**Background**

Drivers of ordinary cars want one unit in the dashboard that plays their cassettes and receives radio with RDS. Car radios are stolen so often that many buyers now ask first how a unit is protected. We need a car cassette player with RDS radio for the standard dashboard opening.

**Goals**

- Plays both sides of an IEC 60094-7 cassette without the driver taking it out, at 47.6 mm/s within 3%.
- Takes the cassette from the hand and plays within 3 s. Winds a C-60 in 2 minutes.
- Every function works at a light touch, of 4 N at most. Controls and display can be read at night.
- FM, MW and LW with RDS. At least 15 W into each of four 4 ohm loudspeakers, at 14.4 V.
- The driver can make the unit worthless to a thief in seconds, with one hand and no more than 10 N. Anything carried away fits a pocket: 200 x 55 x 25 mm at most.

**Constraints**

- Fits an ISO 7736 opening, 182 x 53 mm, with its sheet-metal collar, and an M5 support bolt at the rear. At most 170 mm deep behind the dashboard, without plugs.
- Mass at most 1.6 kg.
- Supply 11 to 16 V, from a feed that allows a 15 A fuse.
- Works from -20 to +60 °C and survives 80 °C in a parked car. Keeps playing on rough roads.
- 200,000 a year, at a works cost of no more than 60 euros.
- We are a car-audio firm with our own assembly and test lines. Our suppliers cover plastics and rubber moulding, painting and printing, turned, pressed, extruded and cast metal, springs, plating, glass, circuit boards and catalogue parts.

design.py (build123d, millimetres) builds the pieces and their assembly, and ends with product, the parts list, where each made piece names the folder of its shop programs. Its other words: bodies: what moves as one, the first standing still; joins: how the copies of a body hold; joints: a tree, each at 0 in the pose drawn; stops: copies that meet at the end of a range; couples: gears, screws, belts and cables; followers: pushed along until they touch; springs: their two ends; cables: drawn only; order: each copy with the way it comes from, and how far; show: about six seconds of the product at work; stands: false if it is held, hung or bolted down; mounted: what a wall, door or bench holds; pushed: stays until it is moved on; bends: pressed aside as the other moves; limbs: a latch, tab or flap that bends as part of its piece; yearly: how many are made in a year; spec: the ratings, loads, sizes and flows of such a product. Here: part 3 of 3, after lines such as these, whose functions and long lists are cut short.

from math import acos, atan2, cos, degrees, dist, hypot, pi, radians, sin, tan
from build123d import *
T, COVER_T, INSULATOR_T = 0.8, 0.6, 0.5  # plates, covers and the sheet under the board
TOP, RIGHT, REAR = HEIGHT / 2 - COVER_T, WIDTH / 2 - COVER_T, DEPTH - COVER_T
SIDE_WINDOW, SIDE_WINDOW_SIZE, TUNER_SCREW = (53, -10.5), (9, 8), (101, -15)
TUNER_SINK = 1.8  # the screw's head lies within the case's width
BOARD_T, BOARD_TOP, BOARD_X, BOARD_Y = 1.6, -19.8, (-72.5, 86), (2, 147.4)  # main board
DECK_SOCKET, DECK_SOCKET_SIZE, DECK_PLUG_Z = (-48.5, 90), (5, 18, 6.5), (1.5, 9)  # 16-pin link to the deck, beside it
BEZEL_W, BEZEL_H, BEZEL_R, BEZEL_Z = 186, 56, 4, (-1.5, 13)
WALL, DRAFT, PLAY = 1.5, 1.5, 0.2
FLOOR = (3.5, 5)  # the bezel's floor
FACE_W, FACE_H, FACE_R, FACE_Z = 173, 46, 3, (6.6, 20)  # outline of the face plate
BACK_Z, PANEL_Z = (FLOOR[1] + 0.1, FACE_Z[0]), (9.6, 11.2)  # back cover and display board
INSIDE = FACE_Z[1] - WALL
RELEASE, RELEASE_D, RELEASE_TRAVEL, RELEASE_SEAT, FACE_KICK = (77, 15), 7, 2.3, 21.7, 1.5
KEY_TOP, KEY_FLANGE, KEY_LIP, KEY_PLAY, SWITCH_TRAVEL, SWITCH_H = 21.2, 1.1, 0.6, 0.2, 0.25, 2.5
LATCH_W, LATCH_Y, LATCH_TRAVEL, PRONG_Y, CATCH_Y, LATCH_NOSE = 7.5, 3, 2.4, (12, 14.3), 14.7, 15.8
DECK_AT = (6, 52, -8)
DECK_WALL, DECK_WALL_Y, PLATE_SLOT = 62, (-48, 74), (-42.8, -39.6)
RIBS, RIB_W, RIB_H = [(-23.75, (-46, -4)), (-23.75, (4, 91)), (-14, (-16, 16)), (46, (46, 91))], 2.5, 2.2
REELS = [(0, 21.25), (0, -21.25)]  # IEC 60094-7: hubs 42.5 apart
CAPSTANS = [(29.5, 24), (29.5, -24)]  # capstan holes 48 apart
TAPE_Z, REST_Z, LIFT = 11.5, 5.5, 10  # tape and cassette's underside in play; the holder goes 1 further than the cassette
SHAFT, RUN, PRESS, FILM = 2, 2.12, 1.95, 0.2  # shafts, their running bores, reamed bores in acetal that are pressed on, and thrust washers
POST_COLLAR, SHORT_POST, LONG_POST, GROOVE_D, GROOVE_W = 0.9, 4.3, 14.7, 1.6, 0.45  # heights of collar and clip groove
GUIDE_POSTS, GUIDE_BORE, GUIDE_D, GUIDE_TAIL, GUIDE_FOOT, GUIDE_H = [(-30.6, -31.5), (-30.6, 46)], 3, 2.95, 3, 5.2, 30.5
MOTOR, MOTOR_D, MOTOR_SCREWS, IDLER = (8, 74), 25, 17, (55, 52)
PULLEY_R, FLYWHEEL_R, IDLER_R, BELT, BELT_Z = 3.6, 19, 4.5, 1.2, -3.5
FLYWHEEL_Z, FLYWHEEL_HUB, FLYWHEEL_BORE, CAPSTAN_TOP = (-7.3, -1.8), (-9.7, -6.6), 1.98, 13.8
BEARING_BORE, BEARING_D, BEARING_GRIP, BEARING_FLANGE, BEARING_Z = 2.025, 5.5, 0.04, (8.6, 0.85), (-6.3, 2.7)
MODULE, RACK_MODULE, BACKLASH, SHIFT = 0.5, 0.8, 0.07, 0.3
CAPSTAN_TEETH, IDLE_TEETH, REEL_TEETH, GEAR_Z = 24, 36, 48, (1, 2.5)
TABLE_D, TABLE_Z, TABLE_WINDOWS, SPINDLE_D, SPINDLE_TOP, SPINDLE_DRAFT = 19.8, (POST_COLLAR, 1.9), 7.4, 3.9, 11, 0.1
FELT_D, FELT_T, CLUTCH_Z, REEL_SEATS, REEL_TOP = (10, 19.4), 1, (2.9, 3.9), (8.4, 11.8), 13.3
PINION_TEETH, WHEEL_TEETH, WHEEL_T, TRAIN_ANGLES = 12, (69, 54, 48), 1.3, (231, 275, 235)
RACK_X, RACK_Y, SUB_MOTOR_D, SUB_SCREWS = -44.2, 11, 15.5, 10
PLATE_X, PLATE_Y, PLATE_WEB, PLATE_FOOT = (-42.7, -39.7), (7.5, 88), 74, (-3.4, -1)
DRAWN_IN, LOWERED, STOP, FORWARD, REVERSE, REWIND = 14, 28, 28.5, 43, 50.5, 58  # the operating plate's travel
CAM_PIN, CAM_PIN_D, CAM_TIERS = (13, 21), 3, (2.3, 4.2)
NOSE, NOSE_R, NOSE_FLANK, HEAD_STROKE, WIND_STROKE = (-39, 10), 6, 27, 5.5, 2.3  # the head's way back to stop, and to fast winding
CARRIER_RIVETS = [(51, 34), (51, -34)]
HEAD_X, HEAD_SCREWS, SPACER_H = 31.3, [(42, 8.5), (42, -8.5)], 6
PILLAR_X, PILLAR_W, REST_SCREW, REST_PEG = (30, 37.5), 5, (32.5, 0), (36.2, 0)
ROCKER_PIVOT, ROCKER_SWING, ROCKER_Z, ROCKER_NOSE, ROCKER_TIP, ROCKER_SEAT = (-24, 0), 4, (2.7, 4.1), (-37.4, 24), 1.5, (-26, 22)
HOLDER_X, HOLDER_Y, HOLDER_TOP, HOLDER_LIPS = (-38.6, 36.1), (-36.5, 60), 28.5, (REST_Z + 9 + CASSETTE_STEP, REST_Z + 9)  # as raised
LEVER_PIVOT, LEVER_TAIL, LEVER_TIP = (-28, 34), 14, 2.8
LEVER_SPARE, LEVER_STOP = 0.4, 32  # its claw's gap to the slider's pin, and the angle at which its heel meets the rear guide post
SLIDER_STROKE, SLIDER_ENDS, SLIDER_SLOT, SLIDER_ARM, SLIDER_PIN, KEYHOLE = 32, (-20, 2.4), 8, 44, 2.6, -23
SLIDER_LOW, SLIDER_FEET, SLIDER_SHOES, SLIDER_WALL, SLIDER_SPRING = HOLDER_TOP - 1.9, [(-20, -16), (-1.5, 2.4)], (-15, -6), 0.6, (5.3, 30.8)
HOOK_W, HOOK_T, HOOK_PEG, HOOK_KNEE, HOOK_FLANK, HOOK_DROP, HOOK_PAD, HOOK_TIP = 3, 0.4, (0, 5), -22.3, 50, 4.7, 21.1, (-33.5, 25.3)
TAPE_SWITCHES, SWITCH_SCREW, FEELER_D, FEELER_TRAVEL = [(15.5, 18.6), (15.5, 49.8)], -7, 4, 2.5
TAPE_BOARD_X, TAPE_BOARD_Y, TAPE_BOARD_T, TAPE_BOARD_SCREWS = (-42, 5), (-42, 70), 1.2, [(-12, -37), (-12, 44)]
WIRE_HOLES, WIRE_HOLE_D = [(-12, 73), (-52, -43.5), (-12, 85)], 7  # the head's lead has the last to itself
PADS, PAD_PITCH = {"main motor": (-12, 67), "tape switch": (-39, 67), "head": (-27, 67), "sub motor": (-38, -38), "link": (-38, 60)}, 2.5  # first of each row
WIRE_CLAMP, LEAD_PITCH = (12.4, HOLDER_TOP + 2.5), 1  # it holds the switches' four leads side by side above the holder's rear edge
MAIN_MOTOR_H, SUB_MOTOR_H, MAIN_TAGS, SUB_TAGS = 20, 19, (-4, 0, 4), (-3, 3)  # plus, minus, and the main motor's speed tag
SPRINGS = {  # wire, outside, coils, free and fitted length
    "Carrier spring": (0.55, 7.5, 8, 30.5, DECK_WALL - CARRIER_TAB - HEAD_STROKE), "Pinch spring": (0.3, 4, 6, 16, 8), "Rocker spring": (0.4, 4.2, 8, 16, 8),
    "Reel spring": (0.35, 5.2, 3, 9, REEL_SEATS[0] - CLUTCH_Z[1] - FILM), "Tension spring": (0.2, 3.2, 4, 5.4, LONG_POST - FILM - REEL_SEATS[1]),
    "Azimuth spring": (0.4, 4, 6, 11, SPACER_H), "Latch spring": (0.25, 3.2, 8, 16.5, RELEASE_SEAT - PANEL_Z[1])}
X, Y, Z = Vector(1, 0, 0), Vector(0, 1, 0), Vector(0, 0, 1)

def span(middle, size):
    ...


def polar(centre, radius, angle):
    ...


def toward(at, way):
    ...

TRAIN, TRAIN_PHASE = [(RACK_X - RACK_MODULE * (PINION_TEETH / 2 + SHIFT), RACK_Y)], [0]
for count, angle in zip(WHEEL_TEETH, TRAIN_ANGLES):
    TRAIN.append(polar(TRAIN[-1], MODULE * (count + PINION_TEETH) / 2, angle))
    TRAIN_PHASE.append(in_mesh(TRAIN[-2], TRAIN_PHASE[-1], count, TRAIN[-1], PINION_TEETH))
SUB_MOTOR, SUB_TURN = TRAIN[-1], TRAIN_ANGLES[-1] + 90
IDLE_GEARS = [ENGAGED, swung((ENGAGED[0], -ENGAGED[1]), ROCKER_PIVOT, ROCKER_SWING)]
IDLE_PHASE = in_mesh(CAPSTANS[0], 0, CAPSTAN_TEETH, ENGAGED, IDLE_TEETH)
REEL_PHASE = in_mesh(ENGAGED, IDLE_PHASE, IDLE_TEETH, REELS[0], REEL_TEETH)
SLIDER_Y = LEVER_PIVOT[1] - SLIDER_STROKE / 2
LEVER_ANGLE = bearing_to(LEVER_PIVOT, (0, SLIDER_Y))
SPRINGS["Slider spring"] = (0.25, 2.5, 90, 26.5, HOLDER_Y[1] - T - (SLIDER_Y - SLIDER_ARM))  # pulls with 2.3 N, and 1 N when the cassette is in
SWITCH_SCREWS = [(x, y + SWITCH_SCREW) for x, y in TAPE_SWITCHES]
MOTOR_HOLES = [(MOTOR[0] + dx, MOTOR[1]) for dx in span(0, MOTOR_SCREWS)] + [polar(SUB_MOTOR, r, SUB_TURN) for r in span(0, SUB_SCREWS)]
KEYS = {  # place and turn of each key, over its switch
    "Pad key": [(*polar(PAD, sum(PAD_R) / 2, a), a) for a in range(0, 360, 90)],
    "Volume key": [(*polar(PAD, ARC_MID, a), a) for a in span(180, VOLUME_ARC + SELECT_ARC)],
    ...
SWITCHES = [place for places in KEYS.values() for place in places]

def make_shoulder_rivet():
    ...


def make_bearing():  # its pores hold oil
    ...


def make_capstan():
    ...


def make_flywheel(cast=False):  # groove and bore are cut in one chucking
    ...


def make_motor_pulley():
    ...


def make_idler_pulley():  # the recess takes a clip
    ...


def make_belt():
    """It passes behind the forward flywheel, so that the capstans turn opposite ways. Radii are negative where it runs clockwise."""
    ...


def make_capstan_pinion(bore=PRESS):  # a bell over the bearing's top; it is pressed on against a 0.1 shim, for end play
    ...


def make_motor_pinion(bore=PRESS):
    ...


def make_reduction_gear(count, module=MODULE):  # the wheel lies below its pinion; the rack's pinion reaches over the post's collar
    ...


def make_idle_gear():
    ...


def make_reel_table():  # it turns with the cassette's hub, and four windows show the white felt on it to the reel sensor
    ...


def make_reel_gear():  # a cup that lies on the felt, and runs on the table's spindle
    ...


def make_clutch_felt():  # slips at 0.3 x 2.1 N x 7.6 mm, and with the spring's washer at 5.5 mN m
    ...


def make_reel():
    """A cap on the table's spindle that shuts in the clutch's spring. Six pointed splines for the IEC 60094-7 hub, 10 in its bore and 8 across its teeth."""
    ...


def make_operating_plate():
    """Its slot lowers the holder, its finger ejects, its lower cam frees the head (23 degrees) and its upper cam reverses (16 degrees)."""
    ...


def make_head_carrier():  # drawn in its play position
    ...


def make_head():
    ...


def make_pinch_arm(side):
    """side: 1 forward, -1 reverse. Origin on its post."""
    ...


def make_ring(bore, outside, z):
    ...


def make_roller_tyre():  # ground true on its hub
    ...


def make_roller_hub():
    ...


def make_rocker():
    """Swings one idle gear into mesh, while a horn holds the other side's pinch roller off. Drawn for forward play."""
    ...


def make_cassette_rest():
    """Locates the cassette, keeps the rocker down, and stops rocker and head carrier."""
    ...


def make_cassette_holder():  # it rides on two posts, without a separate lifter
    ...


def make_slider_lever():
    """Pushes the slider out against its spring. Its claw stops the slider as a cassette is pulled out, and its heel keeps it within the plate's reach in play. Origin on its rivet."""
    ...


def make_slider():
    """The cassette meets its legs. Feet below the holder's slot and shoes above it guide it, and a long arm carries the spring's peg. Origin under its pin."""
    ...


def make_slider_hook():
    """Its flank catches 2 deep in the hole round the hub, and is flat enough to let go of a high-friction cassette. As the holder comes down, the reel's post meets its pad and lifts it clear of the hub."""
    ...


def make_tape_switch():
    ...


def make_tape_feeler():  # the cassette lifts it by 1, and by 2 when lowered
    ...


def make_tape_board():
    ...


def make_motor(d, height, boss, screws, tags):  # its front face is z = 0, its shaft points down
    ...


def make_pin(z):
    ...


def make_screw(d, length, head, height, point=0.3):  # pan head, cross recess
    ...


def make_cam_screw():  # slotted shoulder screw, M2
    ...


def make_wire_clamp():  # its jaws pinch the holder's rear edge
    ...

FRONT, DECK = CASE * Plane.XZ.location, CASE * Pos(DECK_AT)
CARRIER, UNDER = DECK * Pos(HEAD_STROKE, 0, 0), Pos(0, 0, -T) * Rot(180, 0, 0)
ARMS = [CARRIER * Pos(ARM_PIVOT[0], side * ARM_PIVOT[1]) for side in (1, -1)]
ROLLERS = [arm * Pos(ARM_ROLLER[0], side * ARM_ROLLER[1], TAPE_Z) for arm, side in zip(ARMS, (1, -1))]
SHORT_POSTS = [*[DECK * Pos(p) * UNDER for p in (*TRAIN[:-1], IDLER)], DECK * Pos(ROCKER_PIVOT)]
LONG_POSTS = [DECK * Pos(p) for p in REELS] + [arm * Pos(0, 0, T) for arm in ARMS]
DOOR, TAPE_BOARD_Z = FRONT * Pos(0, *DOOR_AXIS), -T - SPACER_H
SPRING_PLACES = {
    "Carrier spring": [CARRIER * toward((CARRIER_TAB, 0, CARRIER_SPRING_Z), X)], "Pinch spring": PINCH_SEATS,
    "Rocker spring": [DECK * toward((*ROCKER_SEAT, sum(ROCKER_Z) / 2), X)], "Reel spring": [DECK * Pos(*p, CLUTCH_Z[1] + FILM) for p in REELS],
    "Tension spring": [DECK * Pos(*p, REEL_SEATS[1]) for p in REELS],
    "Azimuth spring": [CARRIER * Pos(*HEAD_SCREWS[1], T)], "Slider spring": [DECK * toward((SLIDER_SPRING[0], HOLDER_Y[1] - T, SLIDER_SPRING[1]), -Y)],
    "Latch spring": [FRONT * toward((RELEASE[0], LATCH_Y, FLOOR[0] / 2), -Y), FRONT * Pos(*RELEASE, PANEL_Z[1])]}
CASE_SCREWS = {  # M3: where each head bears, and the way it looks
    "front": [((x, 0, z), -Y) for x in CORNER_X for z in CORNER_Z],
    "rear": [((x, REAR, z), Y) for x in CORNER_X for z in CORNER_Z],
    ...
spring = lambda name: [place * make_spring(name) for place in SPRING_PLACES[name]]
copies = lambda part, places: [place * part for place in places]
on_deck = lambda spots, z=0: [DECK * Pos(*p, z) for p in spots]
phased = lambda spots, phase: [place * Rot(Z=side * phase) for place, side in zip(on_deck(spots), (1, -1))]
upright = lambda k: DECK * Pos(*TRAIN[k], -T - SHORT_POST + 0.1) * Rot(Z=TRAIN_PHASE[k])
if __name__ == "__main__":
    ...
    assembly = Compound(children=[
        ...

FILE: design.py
        *copies(make_shoulder_rivet(), on_deck(CARRIER_RIVETS) + on_deck([LEVER_PIVOT], HOLDER_TOP)),  # Shoulder rivet
        *copies(make_bearing(), on_deck(CAPSTANS)),  # Capstan bearing
        *copies(make_capstan(), on_deck(CAPSTANS)),  # Capstan
        *copies(make_flywheel(), on_deck(CAPSTANS)),  # Flywheel
        *copies(make_capstan_pinion(), on_deck(CAPSTANS)),  # Capstan pinion

        *copies(make_ring(RUN, 3.6, (0, FILM)), [p for spots, z in ((CAPSTANS, FLYWHEEL_HUB[1]), (CAPSTANS, BEARING_Z[1]), (REELS, LONG_POST - FILM)) for p in on_deck(spots, z)]),  # Thrust washer
        DECK * Pos(MOTOR) * make_motor(MOTOR_D, MAIN_MOTOR_H, 6.9, MOTOR_SCREWS, MAIN_TAGS),  # Main motor-1
        DECK * Pos(MOTOR) * make_pin((-5.5, 8)),  # Main motor shaft-1
        DECK * Pos(MOTOR) * make_motor_pulley(),  # Motor pulley-1
        DECK * Pos(IDLER) * make_idler_pulley(),  # Idler pulley-1
        DECK * make_belt(),  # Belt-1

        DECK * Pos(SUB_MOTOR) * Rot(Z=SUB_TURN) * make_motor(SUB_MOTOR_D, SUB_MOTOR_H, 4.4, SUB_SCREWS, SUB_TAGS),  # Sub motor-1
        DECK * Pos(SUB_MOTOR) * make_pin((-5.5, 8)),  # Sub motor shaft-1
        DECK * Pos(SUB_MOTOR) * Rot(Z=TRAIN_PHASE[3]) * make_motor_pinion(),  # Motor pinion-1
        upright(2) * make_reduction_gear(WHEEL_TEETH[2]),  # First gear-1
        DECK * Pos(TRAIN[1]) * Rot(Z=TRAIN_PHASE[1]) * UNDER * Pos(0, 0, POST_COLLAR + 0.1) * make_reduction_gear(WHEEL_TEETH[1]),  # Second gear-1
        upright(0) * make_reduction_gear(WHEEL_TEETH[0], RACK_MODULE),  # Third gear-1
        DECK * make_operating_plate(),  # Operating plate-1
        DECK * make_rocker(),  # Rocker-1
        *copies(make_idle_gear(), [DECK * Pos(IDLE_GEARS[0]) * Rot(Z=IDLE_PHASE), DECK * Pos(IDLE_GEARS[1]) * Rot(Z=ROCKER_SWING - IDLE_PHASE)]),  # Idle gear
        *copies(make_reel_gear(), phased(REELS, REEL_PHASE)),  # Reel gear

        *copies(make_reel_table(), on_deck(REELS)),  # Reel table
        *copies(make_clutch_felt(), on_deck(REELS, TABLE_Z[1])),  # Clutch felt
        *copies(make_ring(SPINDLE_D + PLAY, 5.4, (0, FILM)), on_deck(REELS, CLUTCH_Z[1])),  # Clutch washer
        *copies(make_reel(), on_deck(REELS)),  # Reel
        DECK * make_cassette_rest(),  # Cassette rest-1
        CARRIER * make_head_carrier(),  # Head carrier-1
        CARRIER * make_head(),  # Head-1
        ARMS[0] * make_pinch_arm(1),  # Forward pinch arm-1
        ARMS[1] * make_pinch_arm(-1),  # Reverse pinch arm-1
        *copies(make_pin((0, 8)), [p * Pos(0, 0, -4) for p in ROLLERS]),  # Roller pin
        *copies(make_roller_hub(), ROLLERS),  # Roller hub
        *copies(make_roller_tyre(), ROLLERS),  # Roller tyre
        DECK * make_cassette_holder(),  # Cassette holder-1
        DECK * toward((HOLDER_X[0], *CAM_PIN), -X) * make_cam_screw(),  # Cam screw-1
        DECK * Pos(*LEVER_PIVOT, HOLDER_TOP) * Rot(Z=LEVER_ANGLE) * make_slider_lever(),  # Slider lever-1
        DECK * Pos(0, SLIDER_Y) * make_slider(),  # Slider-1
        DECK * Pos(0, SLIDER_Y) * make_slider_hook(),  # Slider hook-1
        *copies(make_tape_switch(), on_deck(TAPE_SWITCHES, HOLDER_TOP)),  # Tape switch
        *copies(make_tape_feeler(), on_deck(TAPE_SWITCHES, HOLDER_TOP)),  # Tape feeler
        DECK * make_wire_clamp(),  # Wire clamp-1
        DECK * Pos(0, 0, TAPE_BOARD_Z - TAPE_BOARD_T) * make_tape_board(),  # Tape board-1
        *copies(make_ring(3, 4.5, (0, SPACER_H)), on_deck(TAPE_BOARD_SCREWS, TAPE_BOARD_Z) + [CARRIER * Pos(*HEAD_SCREWS[0], T)]),  # Spacer
        *copies(make_screw(2, 8, 4, 1.6), [DECK * toward((*p, TAPE_BOARD_Z - TAPE_BOARD_T), -Z) for p in TAPE_BOARD_SCREWS]
                + [CARRIER * Pos(*p, T + SPACER_H + 1) for p in HEAD_SCREWS]),  # Long screw
        *copies(make_screw(2, 3, 4, 1.6), [p * UNDER for p in on_deck(MOTOR_HOLES)] + on_deck(SWITCH_SCREWS, HOLDER_TOP + 1.2)),  # Short screw
        DECK * Pos(REST_SCREW) * UNDER * make_screw(2.2, 6, 4.2, 1.8, 1),  # Rest screw-1
        *spring("Carrier spring"),  # Carrier spring
        *spring("Pinch spring"),  # Pinch spring
        *spring("Rocker spring"),  # Rocker spring
        *spring("Reel spring"),  # Reel spring
        *spring("Tension spring"),  # Tension spring
        *spring("Azimuth spring"),  # Azimuth spring
        *spring("Slider spring"),  # Slider spring
    ])


# ---- The product
def names(piece, *numbers):
    return [f"{piece}-{n}" for n in numbers or (1,)]


def point(place, *at):
    return [round(v, 3) for v in (place * Pos(*at)).position]


def made(material, finish, *pieces, **more):
    return {name: {"folder": name.lower().replace(" ", "_"), "material": material, "finish": finish, **more} for name in pieces}


def bought(name, finish, grams, *pieces, **more):
    return {piece: {"bought": name, "finish": finish, **({"grams": grams} if grams else {}), **more} for piece in pieces}


def tapped(d, pitch, holes):
    return [{"male": False, "d": d, "pitch": pitch, "from": list(a), "to": list(b)} for a, b in holes]


def hinge(name, on, place, limits=None, axis=(0, 0, 1), **more):
    return {"name": name, "type": "hinge", "on": on, "moves": name, "at": point(place), "axis": axis, **({"range": limits} if limits else {}), **more}


def slide(name, on, place, axis, travel, **more):
    return {"name": name, "type": "slide", "on": on, "moves": name, "at": point(place), "axis": axis, "range": [0, travel], **more}


def gears(follower, driver, ratio, *pair):
    return {"follows": follower, "drive": driver, "ratio": ratio, "between": pair}


def coil(name, number, start, end):
    place = SPRING_PLACES[name][number - 1]
    return {"copy": f"{name}-{number}", "from": [start, point(place)], "to": [end, point(place, 0, 0, SPRINGS[name][4])]}


def lead(d, colour, body, start, way, *route, held=()):
    """A wire from a terminal of body, by way of (place, direction) on the deck; first those that are held on body."""
    through = [[owner, point(DECK, *at), list(on)] for owner, places in ((body, [(start, way), *held]), ("case", route)) for at, on in places]
    return {"d": d, "finish": f"{colour} plastic", "through": through}


def to_pad(name, k=0):
    (x, y), (dx, dy) = WIRE_HOLES[2 if name == "head" else 0], {"main motor": (1.1 * k - 1.1, 0.8), "tape switch": (0.85 * k - 1.27, -0.7), "head": (0, 0)}[name]
    hole, end = ((x + dx, y + dy, 0), -Z), (PADS[name][0] + k * PAD_PITCH, PADS[name][1], TAPE_BOARD_Z)
    if name == "tape switch":  # these lie low on the board, and pass well under the chassis's rib
        return hole, ((RIBS[1][0], y - 1 - k * LEAD_PITCH, TAPE_BOARD_Z + 1.2), -X), (end, -Z - 2 * X)
    return hole, (end, -Z)


def switch_lead(n, k, colour):
    """Pole k of tape switch n: through the wire clamp, then in a loop that lets the holder move."""
    (middle, z), y, rear, core = WIRE_CLAMP, TAPE_SWITCHES[n][1], HOLDER_Y[1], 2 * n + k
    lanes = [middle + (j - 1.5) * LEAD_PITCH for j in range(4)]
    return lead(0.8, colour, "holder", (lanes[2 + k], y + 3.5, z), Y, ((-6, 68 + core * LEAD_PITCH, HOLDER_TOP - 2), -X), *to_pad("tape switch", core),
                held=[((lanes[core], at, z), Y) for at in ((y + rear) / 2, rear + 1)])


def put(copies, way=None, travel=40, **more):
    step = {"put": [copies] if isinstance(copies, str) else copies, **more}
    return {**step, "from": list(way), "travel": travel} if way else step


def screws(group, *which):
    numbered = [(name, way) for name, places in CASE_SCREWS.items() for _, way in places]
    found = [(f"Case screw-{n}", way) for n, (name, way) in enumerate(numbered, 1) if name == group]
    return put([found[k][0] for k in which or range(len(found))], found[0][1], 12)


def clip(number):
    place = (SHORT_POSTS + LONG_POSTS)[number - 1]
    return put(f"Clip-{number}", Plane(place).z_dir, 3)


def grouped(name, steps, way=None, travel=40, **more):
    return [{"group": name, "steps": steps}, put(f"@{name}", way, travel, **more)]


KEY_COPIES = [f"{name}-{k + 1}" for name, places in KEYS.items() for k in range(len(places))]
KEY_BODIES = [copy.lower().replace("-", " ") for copy in KEY_COPIES]
ALL_KEYS, KEY_TRAVEL, FACE_SWING = range(1, len(SWITCHES) + 1), KEY_PLAY + SWITCH_TRAVEL, -5
SIDES = (1, "forward"), (2, "reverse")
MOTOR_TURN = degrees(1 / (RACK_MODULE * PINION_TEETH / 2)) * WHEEL_TEETH[0] * WHEEL_TEETH[1] * WHEEL_TEETH[2] / PINION_TEETH**3  # for 1 mm of the plate
MAIN_MOTOR_TYPE = "capstan motor 12 V 1 W, governed at 2400 and 4800 rpm"
SUB_MOTOR_TYPE = "DC motor 12 V 1.2 W 8000 rpm, cogging 0.6 mN m"
POLES, UNDER_BOARD = list(enumerate(("red", "black"))), TAPE_BOARD_Z - TAPE_BOARD_T
PLUG = tuple(Vector(*DECK_SOCKET, BOARD_TOP + DECK_PLUG_Z[1]) - Vector(DECK_AT))

product = {
    "name": "Car cassette player with RDS radio", "yearly": 200000,
    "pieces": {
        **made("galvanised steel DX51D", "zinc steel", "Front plate", "Rear plate", "Side plate", "Top cover", "Bottom cover",
               "Chassis", "Head carrier", "Cassette holder", "Slider lever"),
        **made("stainless spring steel 301", "stainless steel", "Amplifier bracket", "Lock lever", flexible=True), **made("phosphor bronze", "bronze", "Slider hook"),
        **made("aluminium A380", "aluminium", "Heat sink"), **made("zinc", "zinc", "Flywheel"), **made("brass C360", "brass", "Motor pulley"),
        **made("PET", "white plastic", "Insulator", "Diffuser"), **made("felt", "white felt", "Clutch felt"), **made("silicone", "white rubber", "Key mat"),
        **made("FR4", "green plastic", "Main board", "Tape board"), **made("FR4", "white plastic", "Display board"),
        **made("ABS", "black plastic", "Bezel", "Face front", "Face back"), **made("ABS", "#1c1c1e plastic", "Door", "Release key"), **made("ABS", "#1c1c1e paint", *KEYS),
        **made("acrylic", "clear", "Window", "Light guide"),
        **made("acetal (POM)", "white plastic", "Latch", "Idler pulley", "Capstan pinion", "Idle gear", "Motor pinion",
               "First gear", "Second gear", "Third gear", "Rocker", "Operating plate"), **made("acetal (POM)", "white plastic", "Slider", set=True),
        **made("acetal (POM)", "black plastic", "Reel", "Reel table", "Reel gear", "Cassette rest", "Forward pinch arm", "Reverse pinch arm"),
        **made("cold-heading steel C10C", "nickel", "Short post", "Long post", "Guide post", "Shoulder rivet", set=True),
        **made("stainless steel 420", "stainless steel", "Capstan"), **made("sintered bronze", "bronze", "Capstan bearing"),
        **made("spring steel", "steel", *SPRINGS), **made("spring steel", "steel", "Door spring", flexible=True),
        # The metric screws are bought with a locking patch
        "Case screw": {"bought": "ISO7045 M3x6"}, "Long screw": {"bought": "ISO7045 M2x8"}, "Short screw": {"bought": "ISO7045 M2x3"},
        "Face screw": {"bought": "TAPPING 2.2x9.5"}, "Rest screw": {"bought": "TAPPING 2.2x6"},
        "Lock rivet": {"bought": "RIVET 3x1.2", "material": "stainless steel 304", "finish": "stainless steel"},
        **bought("shoulder screw M2, shoulder 3 x 4.3", "steel", 0.5, "Cam screw", threads=[{"male": True, "d": 2, "pitch": 0.4, "from": [0, 0, 0], "to": [0, 0, -2.4]}]),
        **bought("pinch roller 10 x 5, bore 2.1, ground", "black rubber", 0.4, "Roller tyre", material="rubber CR"),
        **bought("pinch roller 10 x 5, bore 2.1, ground", "white plastic", 0.1, "Roller hub", material="acetal (POM)"),
        **bought("polyslider washer 2.1 x 3.6 x 0.2", "black plastic", 0, "Thrust washer", material="PA6"),
        **bought("polyslider washer 4.1 x 5.4 x 0.2", "black plastic", 0, "Clutch washer", material="PA6"),
        **bought("serrated lock washer DIN 6798 A 3.2", "zinc steel", 0, "Lock washer", material="spring steel"),
        **bought("pin 2 x 8, knurled at one end", "steel", 0.2, "Roller pin"),
        **bought("weld nut DIN 929 M5", "steel", 1.3, "Support nut", material="mild steel S235", threads=tapped(5, 0.8, [((0, 0, -0.7), (0, 0, 3.3))])),
        **bought("grommet for a 7 mm hole, bore 4.5", "black rubber", 0.2, "Grommet", material="rubber"),
        **bought("edge clip for 0.8 sheet and four 0.8 wires", "white plastic", 0.1, "Wire clamp", material="PA6"),
        **bought("slit retaining washer 1.6 x 4 x 0.4", "black plastic", 0, "Clip", material="PET", flexible=True),
        **bought("spacer tube 4.5 x 3 x 6", "brass", 0.4, "Spacer"),
        **bought("square belt 1.2 mm, 375 long", "black rubber", 0.7, "Belt", material="rubber"),  # its stretch on the wheels tensions it
        **bought(MAIN_MOTOR_TYPE, "zinc steel", 35, "Main motor", threads=tapped(2, 0.4, [((x, 0, 0), (x, 0, 3)) for x in span(0, MOTOR_SCREWS)])),
        **bought(MAIN_MOTOR_TYPE, "steel", 0, "Main motor shaft"),
        **bought(SUB_MOTOR_TYPE, "zinc steel", 12, "Sub motor", threads=tapped(2, 0.4, [((x, 0, 0), (x, 0, 3)) for x in span(0, SUB_SCREWS)])),
        **bought(SUB_MOTOR_TYPE, "steel", 0, "Sub motor shaft"),
        **bought("four-track playback head", "chrome", 5, "Head"),
        **bought("detector switch 5 V 10 mA, 0.15 N, 2.5 mm stroke", "black plastic", 0.3, "Tape switch", "Tape feeler"),
        **bought("tact switch 4.2 x 3.2, 1.6 N", "black plastic", 0.05, "Key switch", "Switch plunger"),
        **bought("negative segment LCD 78 x 16.5, 43 pins", "#0c100c plastic", 9, "LCD", material="glass"),
        **bought("amplifier chip TDA8568Q, 4 x 20 W into 4 ohm", "black plastic", 7, "Amplifier"),
        **bought("FM/MW/LW tuner module 8 V, 18 pins", "zinc steel", 35, "Tuner", threads=tapped(3, 0.5, [[(RIGHT - T - TUNER_SINK - depth, *TUNER_SCREW) for depth in (0, 6.5)]])),
        **bought("16-pin power and speaker socket with fuse seat, 15 A", "black plastic", 12, "Power socket"),
        **bought("thermistor 10 kohm, two leads", "black plastic", 0.1, "Thermistor"),
        **bought("resettable fuse 1812, 24 V, holds 0.5 A, trips at 1 A", "black plastic", 0.05, "Resettable fuse"),
        **bought("mini blade fuse 15 A", "blue plastic", 0.6, "Fuse"), **bought("aerial socket ISO 10599", "nickel", 6, "Aerial socket"),
        **bought("16-pin header, 2 mm pitch", "white plastic", 0.6, "Deck socket"), **bought("16-pin crimp plug, 2 mm pitch", "white plastic", 0.8, "Deck plug"),
        **bought("12-pin sprung contact block, 0.6 N a pin, 1.5 mm stroke", "black plastic", 2, "Face socket"), **bought("12-pin contact plate", "black plastic", 1, "Face plug")},

    "bodies": {
        "case": ["Heat sink-1"], "door": ["Door-1"], "latch": ["Latch-1"], "release": ["Release key-1"],
        "face": ["Face front-1", "Face back-1", "Window-1", "Display board-1", "Light guide-1", "Diffuser-1", "LCD-1", "Face plug-1", "Key mat-1", "Latch spring-2",
                 *names("Face screw", 1, 2, 3, 4), *names("Key switch", *ALL_KEYS)],
        **{body: [copy] for body, copy in zip(KEY_BODIES, KEY_COPIES)}, **{f"switch {n}": [f"Switch plunger-{n}"] for n in ALL_KEYS},
        "main motor": ["Main motor shaft-1", "Motor pulley-1"], "idler": ["Idler pulley-1"],
        "sub motor": ["Sub motor shaft-1", "Motor pinion-1"], "first gear": ["First gear-1"], "second gear": ["Second gear-1"], "third gear": ["Third gear-1"],
        "plate": ["Operating plate-1"], "rocker": ["Rocker-1"], "lever": ["Slider lever-1"], "slider": ["Slider-1", "Slider hook-1"],
        **{f"feeler {n}": [f"Tape feeler-{n}"] for n in (1, 2)},
        "holder": ["Cassette holder-1", "Cam screw-1", "Shoulder rivet-3", *names("Tape switch", 1, 2), *names("Short screw", 5, 6), "Slider spring-1", "Wire clamp-1"],
        "carrier": ["Head carrier-1", "Head-1", "Spacer-3", "Azimuth spring-1", *names("Long screw", 3, 4), *names("Long post", 3, 4),
                    *names("Clip", 8, 9), *names("Pinch spring", 1, 2)],
        **{f"{side} {body}": [f"{piece}-{n}" for piece in pieces] for n, side in SIDES for body, pieces in (
            ("capstan", ["Capstan", "Flywheel", "Capstan pinion"]), ("idle gear", ["Idle gear"]), ("reel gear", ["Reel gear"]),
            ("reel", ["Reel table", "Clutch felt", "Clutch washer", "Reel spring", "Reel"]), ("roller", ["Roller hub", "Roller tyre"]))},
        **{f"{side} arm": [f"{side.title()} pinch arm-1", f"Roller pin-{n}"] for n, side in SIDES}},
    "joins": [
        *[[copy, "Main board-1", "solder"] for copy in ("Amplifier-1", "Tuner-1", "Power socket-1", "Aerial socket-1", "Face socket-1", "Deck socket-1",
                                                        "Thermistor-1", "Resettable fuse-1")],
        *[[copy, "Display board-1", "solder"] for copy in ("LCD-1", "Face plug-1", *names("Key switch", *ALL_KEYS))],
        ["Fuse-1", "Power socket-1", "press"], ["Deck plug-1", "Deck socket-1", "press"],  # spring contacts pinch them, and they pull out by hand
        ["Support nut-1", "Rear plate-1", "weld"],  # projection weld
        ["Insulator-1", "Bottom cover-1", "glue"],  # self-adhesive film
        ["Window-1", "Face front-1", "glue"], ["Long screw-4", "Head-1", "glue"],  # lacquer locks the azimuth screw once it is set
        *[[copy, "Chassis-1", "stake"] for copy in names("Short post", 1, 2, 3, 4, 5) + names("Long post", 1, 2) + names("Guide post", 1, 2) + names("Shoulder rivet", 1, 2)],
        *[[copy, "Head carrier-1", "stake"] for copy in names("Long post", 3, 4)],
        ["Shoulder rivet-3", "Cassette holder-1", "stake"], ["Slider-1", "Slider hook-1", "stake"], ["Wire clamp-1", "Cassette holder-1", "clamp"],
        ["Motor pulley-1", "Main motor shaft-1", "press"], ["Motor pinion-1", "Sub motor shaft-1", "press"],
        *[join for n, side in SIDES for join in (
            [f"Capstan bearing-{n}", "Chassis-1", "press"], [f"Flywheel-{n}", f"Capstan-{n}", "press"],
            [f"Capstan pinion-{n}", f"Capstan-{n}", "press"], [f"Roller pin-{n}", f"{side.title()} pinch arm-1", "press"],
            [f"Reel-{n}", f"Reel table-{n}", "weld"])]],  # ultrasonic, on a shear joint

    "joints": [
        hinge("door", "case", DOOR, [0, 96], (1, 0, 0)),
        # Swung out, the face plate slides off its lugs and comes right away, as the last step of the order shows
        hinge("face", "case", FRONT * Pos(-FACE_W / 2, 0, BACK_Z[1]), [FACE_SWING, 0], after={"release": RELEASE_TRAVEL}, holds_by=["Latch-1", "Face back-1"]),
        slide("release", "face", FRONT * Pos(*RELEASE, INSIDE), (0, 1, 0), RELEASE_TRAVEL),
        slide("latch", "case", FRONT * Pos(RELEASE[0], PRONG_Y[0], FLOOR[0] / 2), (0, 0, -1), LATCH_TRAVEL),
        *[slide(body, "face", FRONT * Pos(x, y, INSIDE), (0, 1, 0), KEY_TRAVEL) for body, (x, y, _) in zip(KEY_BODIES, SWITCHES)],
        *[slide(f"switch {n}", "face", FRONT * Pos(x, y, PANEL_Z[1] + 1.5), (0, 1, 0), SWITCH_TRAVEL) for n, (x, y, _) in zip(ALL_KEYS, SWITCHES)],
        hinge("main motor", "case", DECK * Pos(MOTOR)), hinge("idler", "case", DECK * Pos(*IDLER, BELT_Z)),
        hinge("sub motor", "case", DECK * Pos(SUB_MOTOR), [0, REWIND * MOTOR_TURN]),
        *[hinge(name, "case", DECK * Pos(*at, BELT_Z)) for name, at in zip(("third gear", "second gear", "first gear"), TRAIN)],
        slide("plate", "case", DECK * Pos(sum(PLATE_X) / 2, sum(PLATE_Y) / 2), (0, -1, 0), REWIND),
        slide("holder", "case", DECK * Pos(*GUIDE_POSTS[0], CAM_PIN[1]), (0, 0, -1), LIFT),
        hinge("lever", "holder", DECK * Pos(*LEVER_PIVOT, HOLDER_TOP), [0, LEVER_STOP - LEVER_ANGLE]),
        slide("slider", "holder", DECK * Pos(0, SLIDER_Y, HOLDER_TOP), (0, 1, 0), SLIDER_STROKE),
        *[slide(f"feeler {n}", "holder", DECK * Pos(*at, HOLDER_TOP), (0, 0, 1), FEELER_TRAVEL) for n, at in enumerate(TAPE_SWITCHES, 1)],
        slide("carrier", "case", CARRIER, (-1, 0, 0), HEAD_STROKE),
        hinge("rocker", "case", DECK * Pos(*ROCKER_PIVOT, ROCKER_Z[0]), [-ROCKER_SWING, 0]),
        *[joint for n, side in SIDES for joint in (
            hinge(f"{side} capstan", "case", DECK * Pos(CAPSTANS[n - 1])), hinge(f"{side} idle gear", "rocker", DECK * Pos(*IDLE_GEARS[n - 1], GEAR_Z[0])),
            hinge(f"{side} reel gear", "case", DECK * Pos(*REELS[n - 1], GEAR_Z[1])),
            hinge(f"{side} reel", f"{side} reel gear", DECK * Pos(*REELS[n - 1], CLUTCH_Z[1]), holds_by=[f"Clutch felt-{n}", f"Reel gear-{n}"]),
            hinge(f"{side} arm", "carrier", ARMS[n - 1] * Pos(0, 0, TAPE_Z), [0, 5.3], (0, 0, 3 - 2 * n)), hinge(f"{side} roller", f"{side} arm", ROLLERS[n - 1]))]],
    "couples": [
        {"follows": "forward capstan", "drive": "main motor", "between": ["Flywheel-1", "Motor pulley-1"], "belt": "Belt-1", "crossed": True},
        {"follows": "reverse capstan", "drive": "main motor", "between": ["Flywheel-2", "Motor pulley-1"], "belt": "Belt-1"},
        {"follows": "idler", "drive": "main motor", "between": ["Idler pulley-1", "Motor pulley-1"], "belt": "Belt-1"},
        gears("forward idle gear", "forward capstan", -CAPSTAN_TEETH / IDLE_TEETH, "Idle gear-1", "Capstan pinion-1"),
        gears("forward reel gear", "forward idle gear", -IDLE_TEETH / REEL_TEETH, "Reel gear-1", "Idle gear-1"),
        gears("first gear", "sub motor", -PINION_TEETH / WHEEL_TEETH[2], "First gear-1", "Motor pinion-1"),
        gears("second gear", "first gear", -PINION_TEETH / WHEEL_TEETH[1], "Second gear-1", "First gear-1"),
        gears("third gear", "second gear", -PINION_TEETH / WHEEL_TEETH[0], "Third gear-1", "Second gear-1"),
        gears("plate", "third gear", -radians(RACK_MODULE * PINION_TEETH / 2), "Operating plate-1", "Third gear-1")],
    "limbs": [{"name": "hook", "of": "Slider hook-1", "box": [[-HOOK_W, HOOK_TIP[0] - 1, HOOK_PAD - 1], [HOOK_W, SLIDER_FEET[1][0], HOLDER_TOP]],
               "at": point(DECK, 0, SLIDER_Y + SLIDER_FEET[1][0], SLIDER_LOW), "axis": [-1, 0, 0], "range": [0, 10]}],
    "bends": [["Key mat-1", copy] for copy in KEY_COPIES],
    "followers": [
        {"joint": "latch", "between": ["Latch-1", "Release key-1", "Face back-1"], "toward": -1},
        *[{"joint": f"switch {n}", "between": [f"Switch plunger-{n}", copy], "toward": -1} for n, copy in zip(ALL_KEYS, KEY_COPIES)],
        {"joint": "holder", "between": ["Cam screw-1", "Operating plate-1"], "pushed": True},
        {"joint": "lever", "between": ["Slider lever-1", "Operating plate-1"], "toward": 1},
        {"joint": "slider", "between": ["Slider-1", "Slider lever-1"], "toward": 1},
        {"joint": "hook", "between": ["hook", "Long post-1"], "toward": -1},
        {"joint": "carrier", "between": ["Head carrier-1", "Operating plate-1"], "toward": 1},
        {"joint": "rocker", "between": ["Rocker-1", "Operating plate-1"], "toward": 1},
        # In play the tyre meets the capstan, which holds the working arm 2 degrees off its stop and takes 2 N
        *[{"joint": f"{side} arm", "between": [f"{side.title()} pinch arm-1", "Rocker-1"], "toward": -1} for n, side in SIDES]],
    "stops": [
        {"joint": "door", "at": 0, "between": ["Door-1", "Bezel-1"]},
        {"joint": "lever", "at": LEVER_STOP - LEVER_ANGLE, "between": ["Slider lever-1", "Guide post-2"]},
        {"joint": "slider", "at": SLIDER_STROKE, "between": ["Slider-1", "Cassette holder-1"]},
        {"joint": "carrier", "at": HEAD_STROKE, "between": ["Head carrier-1", "Cassette rest-1"]},
        {"joint": "release", "at": 0, "between": ["Release key-1", "Face front-1"]},
        {"joint": "release", "at": RELEASE_TRAVEL, "between": ["Release key-1", "Bezel-1"]}],
    "springs": [
        coil("Latch spring", 1, "latch", "case"), coil("Latch spring", 2, "face", "release"), coil("Carrier spring", 1, "carrier", "case"),
        coil("Rocker spring", 1, "rocker", "case"), coil("Slider spring", 1, "holder", "slider"),
        *[coil("Pinch spring", n, f"{side} arm", "carrier") for n, side in SIDES],
        {"copy": "Door spring-1", "from": ["case", point(DOOR, -29.3, 3.1, 1.75)], "to": ["door", point(DOOR, -26.9, -7, 0.1)]}],
    "cables": [
        *[lead(1, colour, "case", (MOTOR[0], MOTOR[1] + MAIN_TAGS[k], MAIN_MOTOR_H + 1.5), -X, *to_pad("main motor", k)) for k, colour in [*POLES, (2, "yellow")]],
        *[lead(1, colour, "case", (*polar(SUB_MOTOR, SUB_TAGS[k], SUB_TURN + 90), SUB_MOTOR_H + 1.5), X, ((WIRE_HOLES[1][0], span(WIRE_HOLES[1][1], 1.2)[k], 0), -Z),
               ((PLATE_X[0], WIRE_HOLES[1][1] + 2 + k, UNDER_BOARD - 1.5), X), ((PADS["sub motor"][0] + k * PAD_PITCH, PADS["sub motor"][1], UNDER_BOARD), Z)) for k, colour in POLES],
        *[switch_lead(n, k, colour) for n in (0, 1) for k, colour in POLES],
        lead(1.8, "grey", "carrier", (HEAD_X + HEAD_STROKE + 13, 0, TAPE_Z + 2), X, ((DECK_WALL - 2, 25, 19), Y), ((DECK_WALL - 10, 70, 8), Y), ((MOTOR[0], 90, 4), -X), *to_pad("head")),
        *[lead(2, "grey", "case", (PADS["link"][0], PADS["link"][1] - 7 - 14 * k, TAPE_BOARD_Z), Z - 2 * X, ((PLATE_X[0] - 4, PLUG[1] + 12 - 12 * k, -5), -X),  # eight cores each
               ((PLUG[0] + 4, PLUG[1] + 8 - 10 * k, 3), Z), ((PLUG[0], PLUG[1] + 4 - 8 * k, PLUG[2]), -Z)) for k in (0, 1)]],
    "order": [
        put("Front plate-1"),
        *grouped("main board", [put("Main board-1"), put(["Amplifier-1", "Tuner-1", "Power socket-1", "Aerial socket-1", "Face socket-1", "Deck socket-1",
                                                                 "Thermistor-1", "Resettable fuse-1"], Z)], Y, 160),
        screws("board", 0, 1, 2), put("Heat sink-1", -X), screws("front", 0, 1), put("Amplifier bracket-1", path=[[1, 0, 0], [0, 0, 50]]), screws("amplifier"),
        put("Lock lever-2", -X), screws("lock"), *grouped("side", [put("Side plate-1"), put("Lock lever-1", -X), put("Lock rivet-1", X)], X), screws("front", 2, 3), screws("tuner"),
        *grouped("deck", [
            put("Chassis-1"), put(["Short post-5", *names("Long post", 1, 2), *names("Capstan bearing", 1, 2)], Z), put(names("Short post", 1, 2, 3, 4), -Z),
            put(names("Guide post", 1, 2), Z), put(names("Grommet", 1, 2, 3), Z),
            put("Operating plate-1", -Y, 130), put(["Second gear-1", "Idler pulley-1"], -Z), put(["First gear-1", "Third gear-1"], -Z), *[clip(n) for n in (1, 2, 3, 4)],
            put(["Main motor-1", "Main motor shaft-1"], Z), put(["Sub motor-1", "Sub motor shaft-1"], Z), put(names("Short screw", 1, 2, 3, 4), -Z),
            put(["Motor pulley-1", "Motor pinion-1"], -Z),
            *[step for n, side in SIDES for step in grouped(f"{side} flywheel", [put(f"Flywheel-{n}"), put(f"Capstan-{n}", Z), put(f"Thrust washer-{n}", Z)], -Z)],
            put(names("Thrust washer", 3, 4), Z), put(names("Capstan pinion", 1, 2), Z), put("Belt-1", in_place="wound"),  # an endless belt, stretched over its wheels
            *grouped("carrier", [put("Head carrier-1"), put(names("Long post", 3, 4), Z)], Z), put(names("Shoulder rivet", 1, 2), Z), put("Carrier spring-1", Z),
            *[step for n, side in SIDES for step in (*grouped(f"{side} reel", [
                put(f"Reel table-{n}"), *[put(f"{piece}-{n}", Z) for piece in ("Clutch felt", "Reel gear", "Clutch washer", "Reel spring", "Reel")]], Z),
                put(f"Tension spring-{n}", Z), put(f"Thrust washer-{4 + n}", Z), clip(5 + n))],
            put(names("Idle gear", 1, 2), Z), put("Rocker-1", Z), clip(5), put("Rocker spring-1", Z),
            put("Cassette rest-1", Z), put("Rest screw-1", -Z),
            put(["Spacer-3", "Azimuth spring-1"], Z), put("Head-1", Z), put(names("Long screw", 3, 4), Z),
            *[step for n, side in SIDES for step in (*grouped(f"{side} arm", [
                put(f"{side.title()} pinch arm-1"), put([f"Roller hub-{n}", f"Roller tyre-{n}"], -X), put(f"Roller pin-{n}", Z)], Z),
                clip(7 + n), put(f"Pinch spring-{n}", Z))],
            *grouped("holder", [
                put("Cassette holder-1"), put("Slider-1", path=[[0, KEYHOLE, 0], [0, 0, 30]]), put("Slider hook-1", -Z), put("Slider lever-1", Z), put("Shoulder rivet-3", Z),
                put("Slider spring-1", Z), put(names("Tape switch", 1, 2) + names("Tape feeler", 1, 2), Z), put(names("Short screw", 5, 6), Z), put("Wire clamp-1", Y)], Z),
            put("Cam screw-1", -X), put(names("Spacer", 1, 2), -Z), put("Tape board-1", -Z), put(names("Long screw", 1, 2), -Z)],
            path=[[0, 1.5, 0], [0, 0, 60]]),
        screws("deck front"), put("Deck plug-1", Z), *grouped("rear", [put("Rear plate-1"), put("Support nut-1", -Y)], Y),
        screws("rear"), screws("deck rear"), screws("board", 3, 4), put("Fuse-1", Y),
        *grouped("bottom", [put("Bottom cover-1"), put("Insulator-1", Z)], path=[[-T, 0, 0], [0, 0, -40]]), put("Top cover-1", Z),
        put(names("Lock washer", 1, 2), -Y), screws("front skirts"), put(names("Lock washer", 3, 4), Y), screws("rear skirts"),
        put("Lock washer-5", Z), screws("top ear"), put("Lock washer-6", -Z), screws("bottom ear"),
        *grouped("bezel", [put("Bezel-1"), *grouped("door", [put("Door-1"), put("Door spring-1", -X, 10)], Y),
                           put("Latch-1", path=[[0, 0, -1.9], [0, 20, 0]]), put("Latch spring-1", Y)], -Y), screws("bezel"),
        *grouped("face", [
            put("Face front-1"), put("Window-1", -Y), *grouped("keys", [put("Key mat-1"), put(KEY_COPIES, -Y)], Y), put("Release key-1", Y), put("Latch spring-2", Y),
            *grouped("display board", [put("Display board-1"), put([f"{piece}-{n}" for n in ALL_KEYS for piece in ("Key switch", "Switch plunger")], -Y),
                                       put("Face plug-1", Y), put("Light guide-1", -Y), put("Diffuser-1", -Y), put("LCD-1", -Y)], Y),
            put("Face back-1", Y), put(names("Face screw", 1, 2, 3, 4), Y)],
            turn={"at": point(FRONT, -FACE_W / 2, 0, BACK_Z[1]), "axis": [0, 0, 1], "angle": FACE_SWING}, path=[[2.6, -0.2, 0], [0, -30, 0]])],
    "show": [{"move": {"round key 1": KEY_TRAVEL}, "seconds": 0.3}, {"light": True, "seconds": 0.3}, {"move": {"round key 1": 0}, "seconds": 0.2},
             {"move": {"door": 82}, "seconds": 0.7}, {"move": {"sub motor": DRAWN_IN * MOTOR_TURN}, "seconds": 0.6},
             {"move": {"sub motor": LOWERED * MOTOR_TURN, "door": 42}, "seconds": 0.6}, {"move": {"sub motor": FORWARD * MOTOR_TURN}, "seconds": 0.6},
             {"move": {"main motor": -3600}, "seconds": 1.5, "steady": True},
             {"move": {"release": RELEASE_TRAVEL}, "seconds": 0.4}, {"move": {"face": FACE_SWING}, "seconds": 0.7}],
    "stands": False, "mounted": ["Side plate-1", "Heat sink-1", "Support nut-1"],
    "spec": {"size": [BEZEL_W, None, BEZEL_H], "grams": 1400, "volts": 14.4,
             "mates": [["Support nut-1", "M5"]],
             "work": [{"drive": "sub motor", "by": "motor", "out": "plate", "travel": REWIND, "newtons": 17, "rated": 1.4},
                      {"drive": "release", "by": "finger", "out": "latch", "travel": LATCH_NOSE - RELEASE[1] + 1.1}]}}
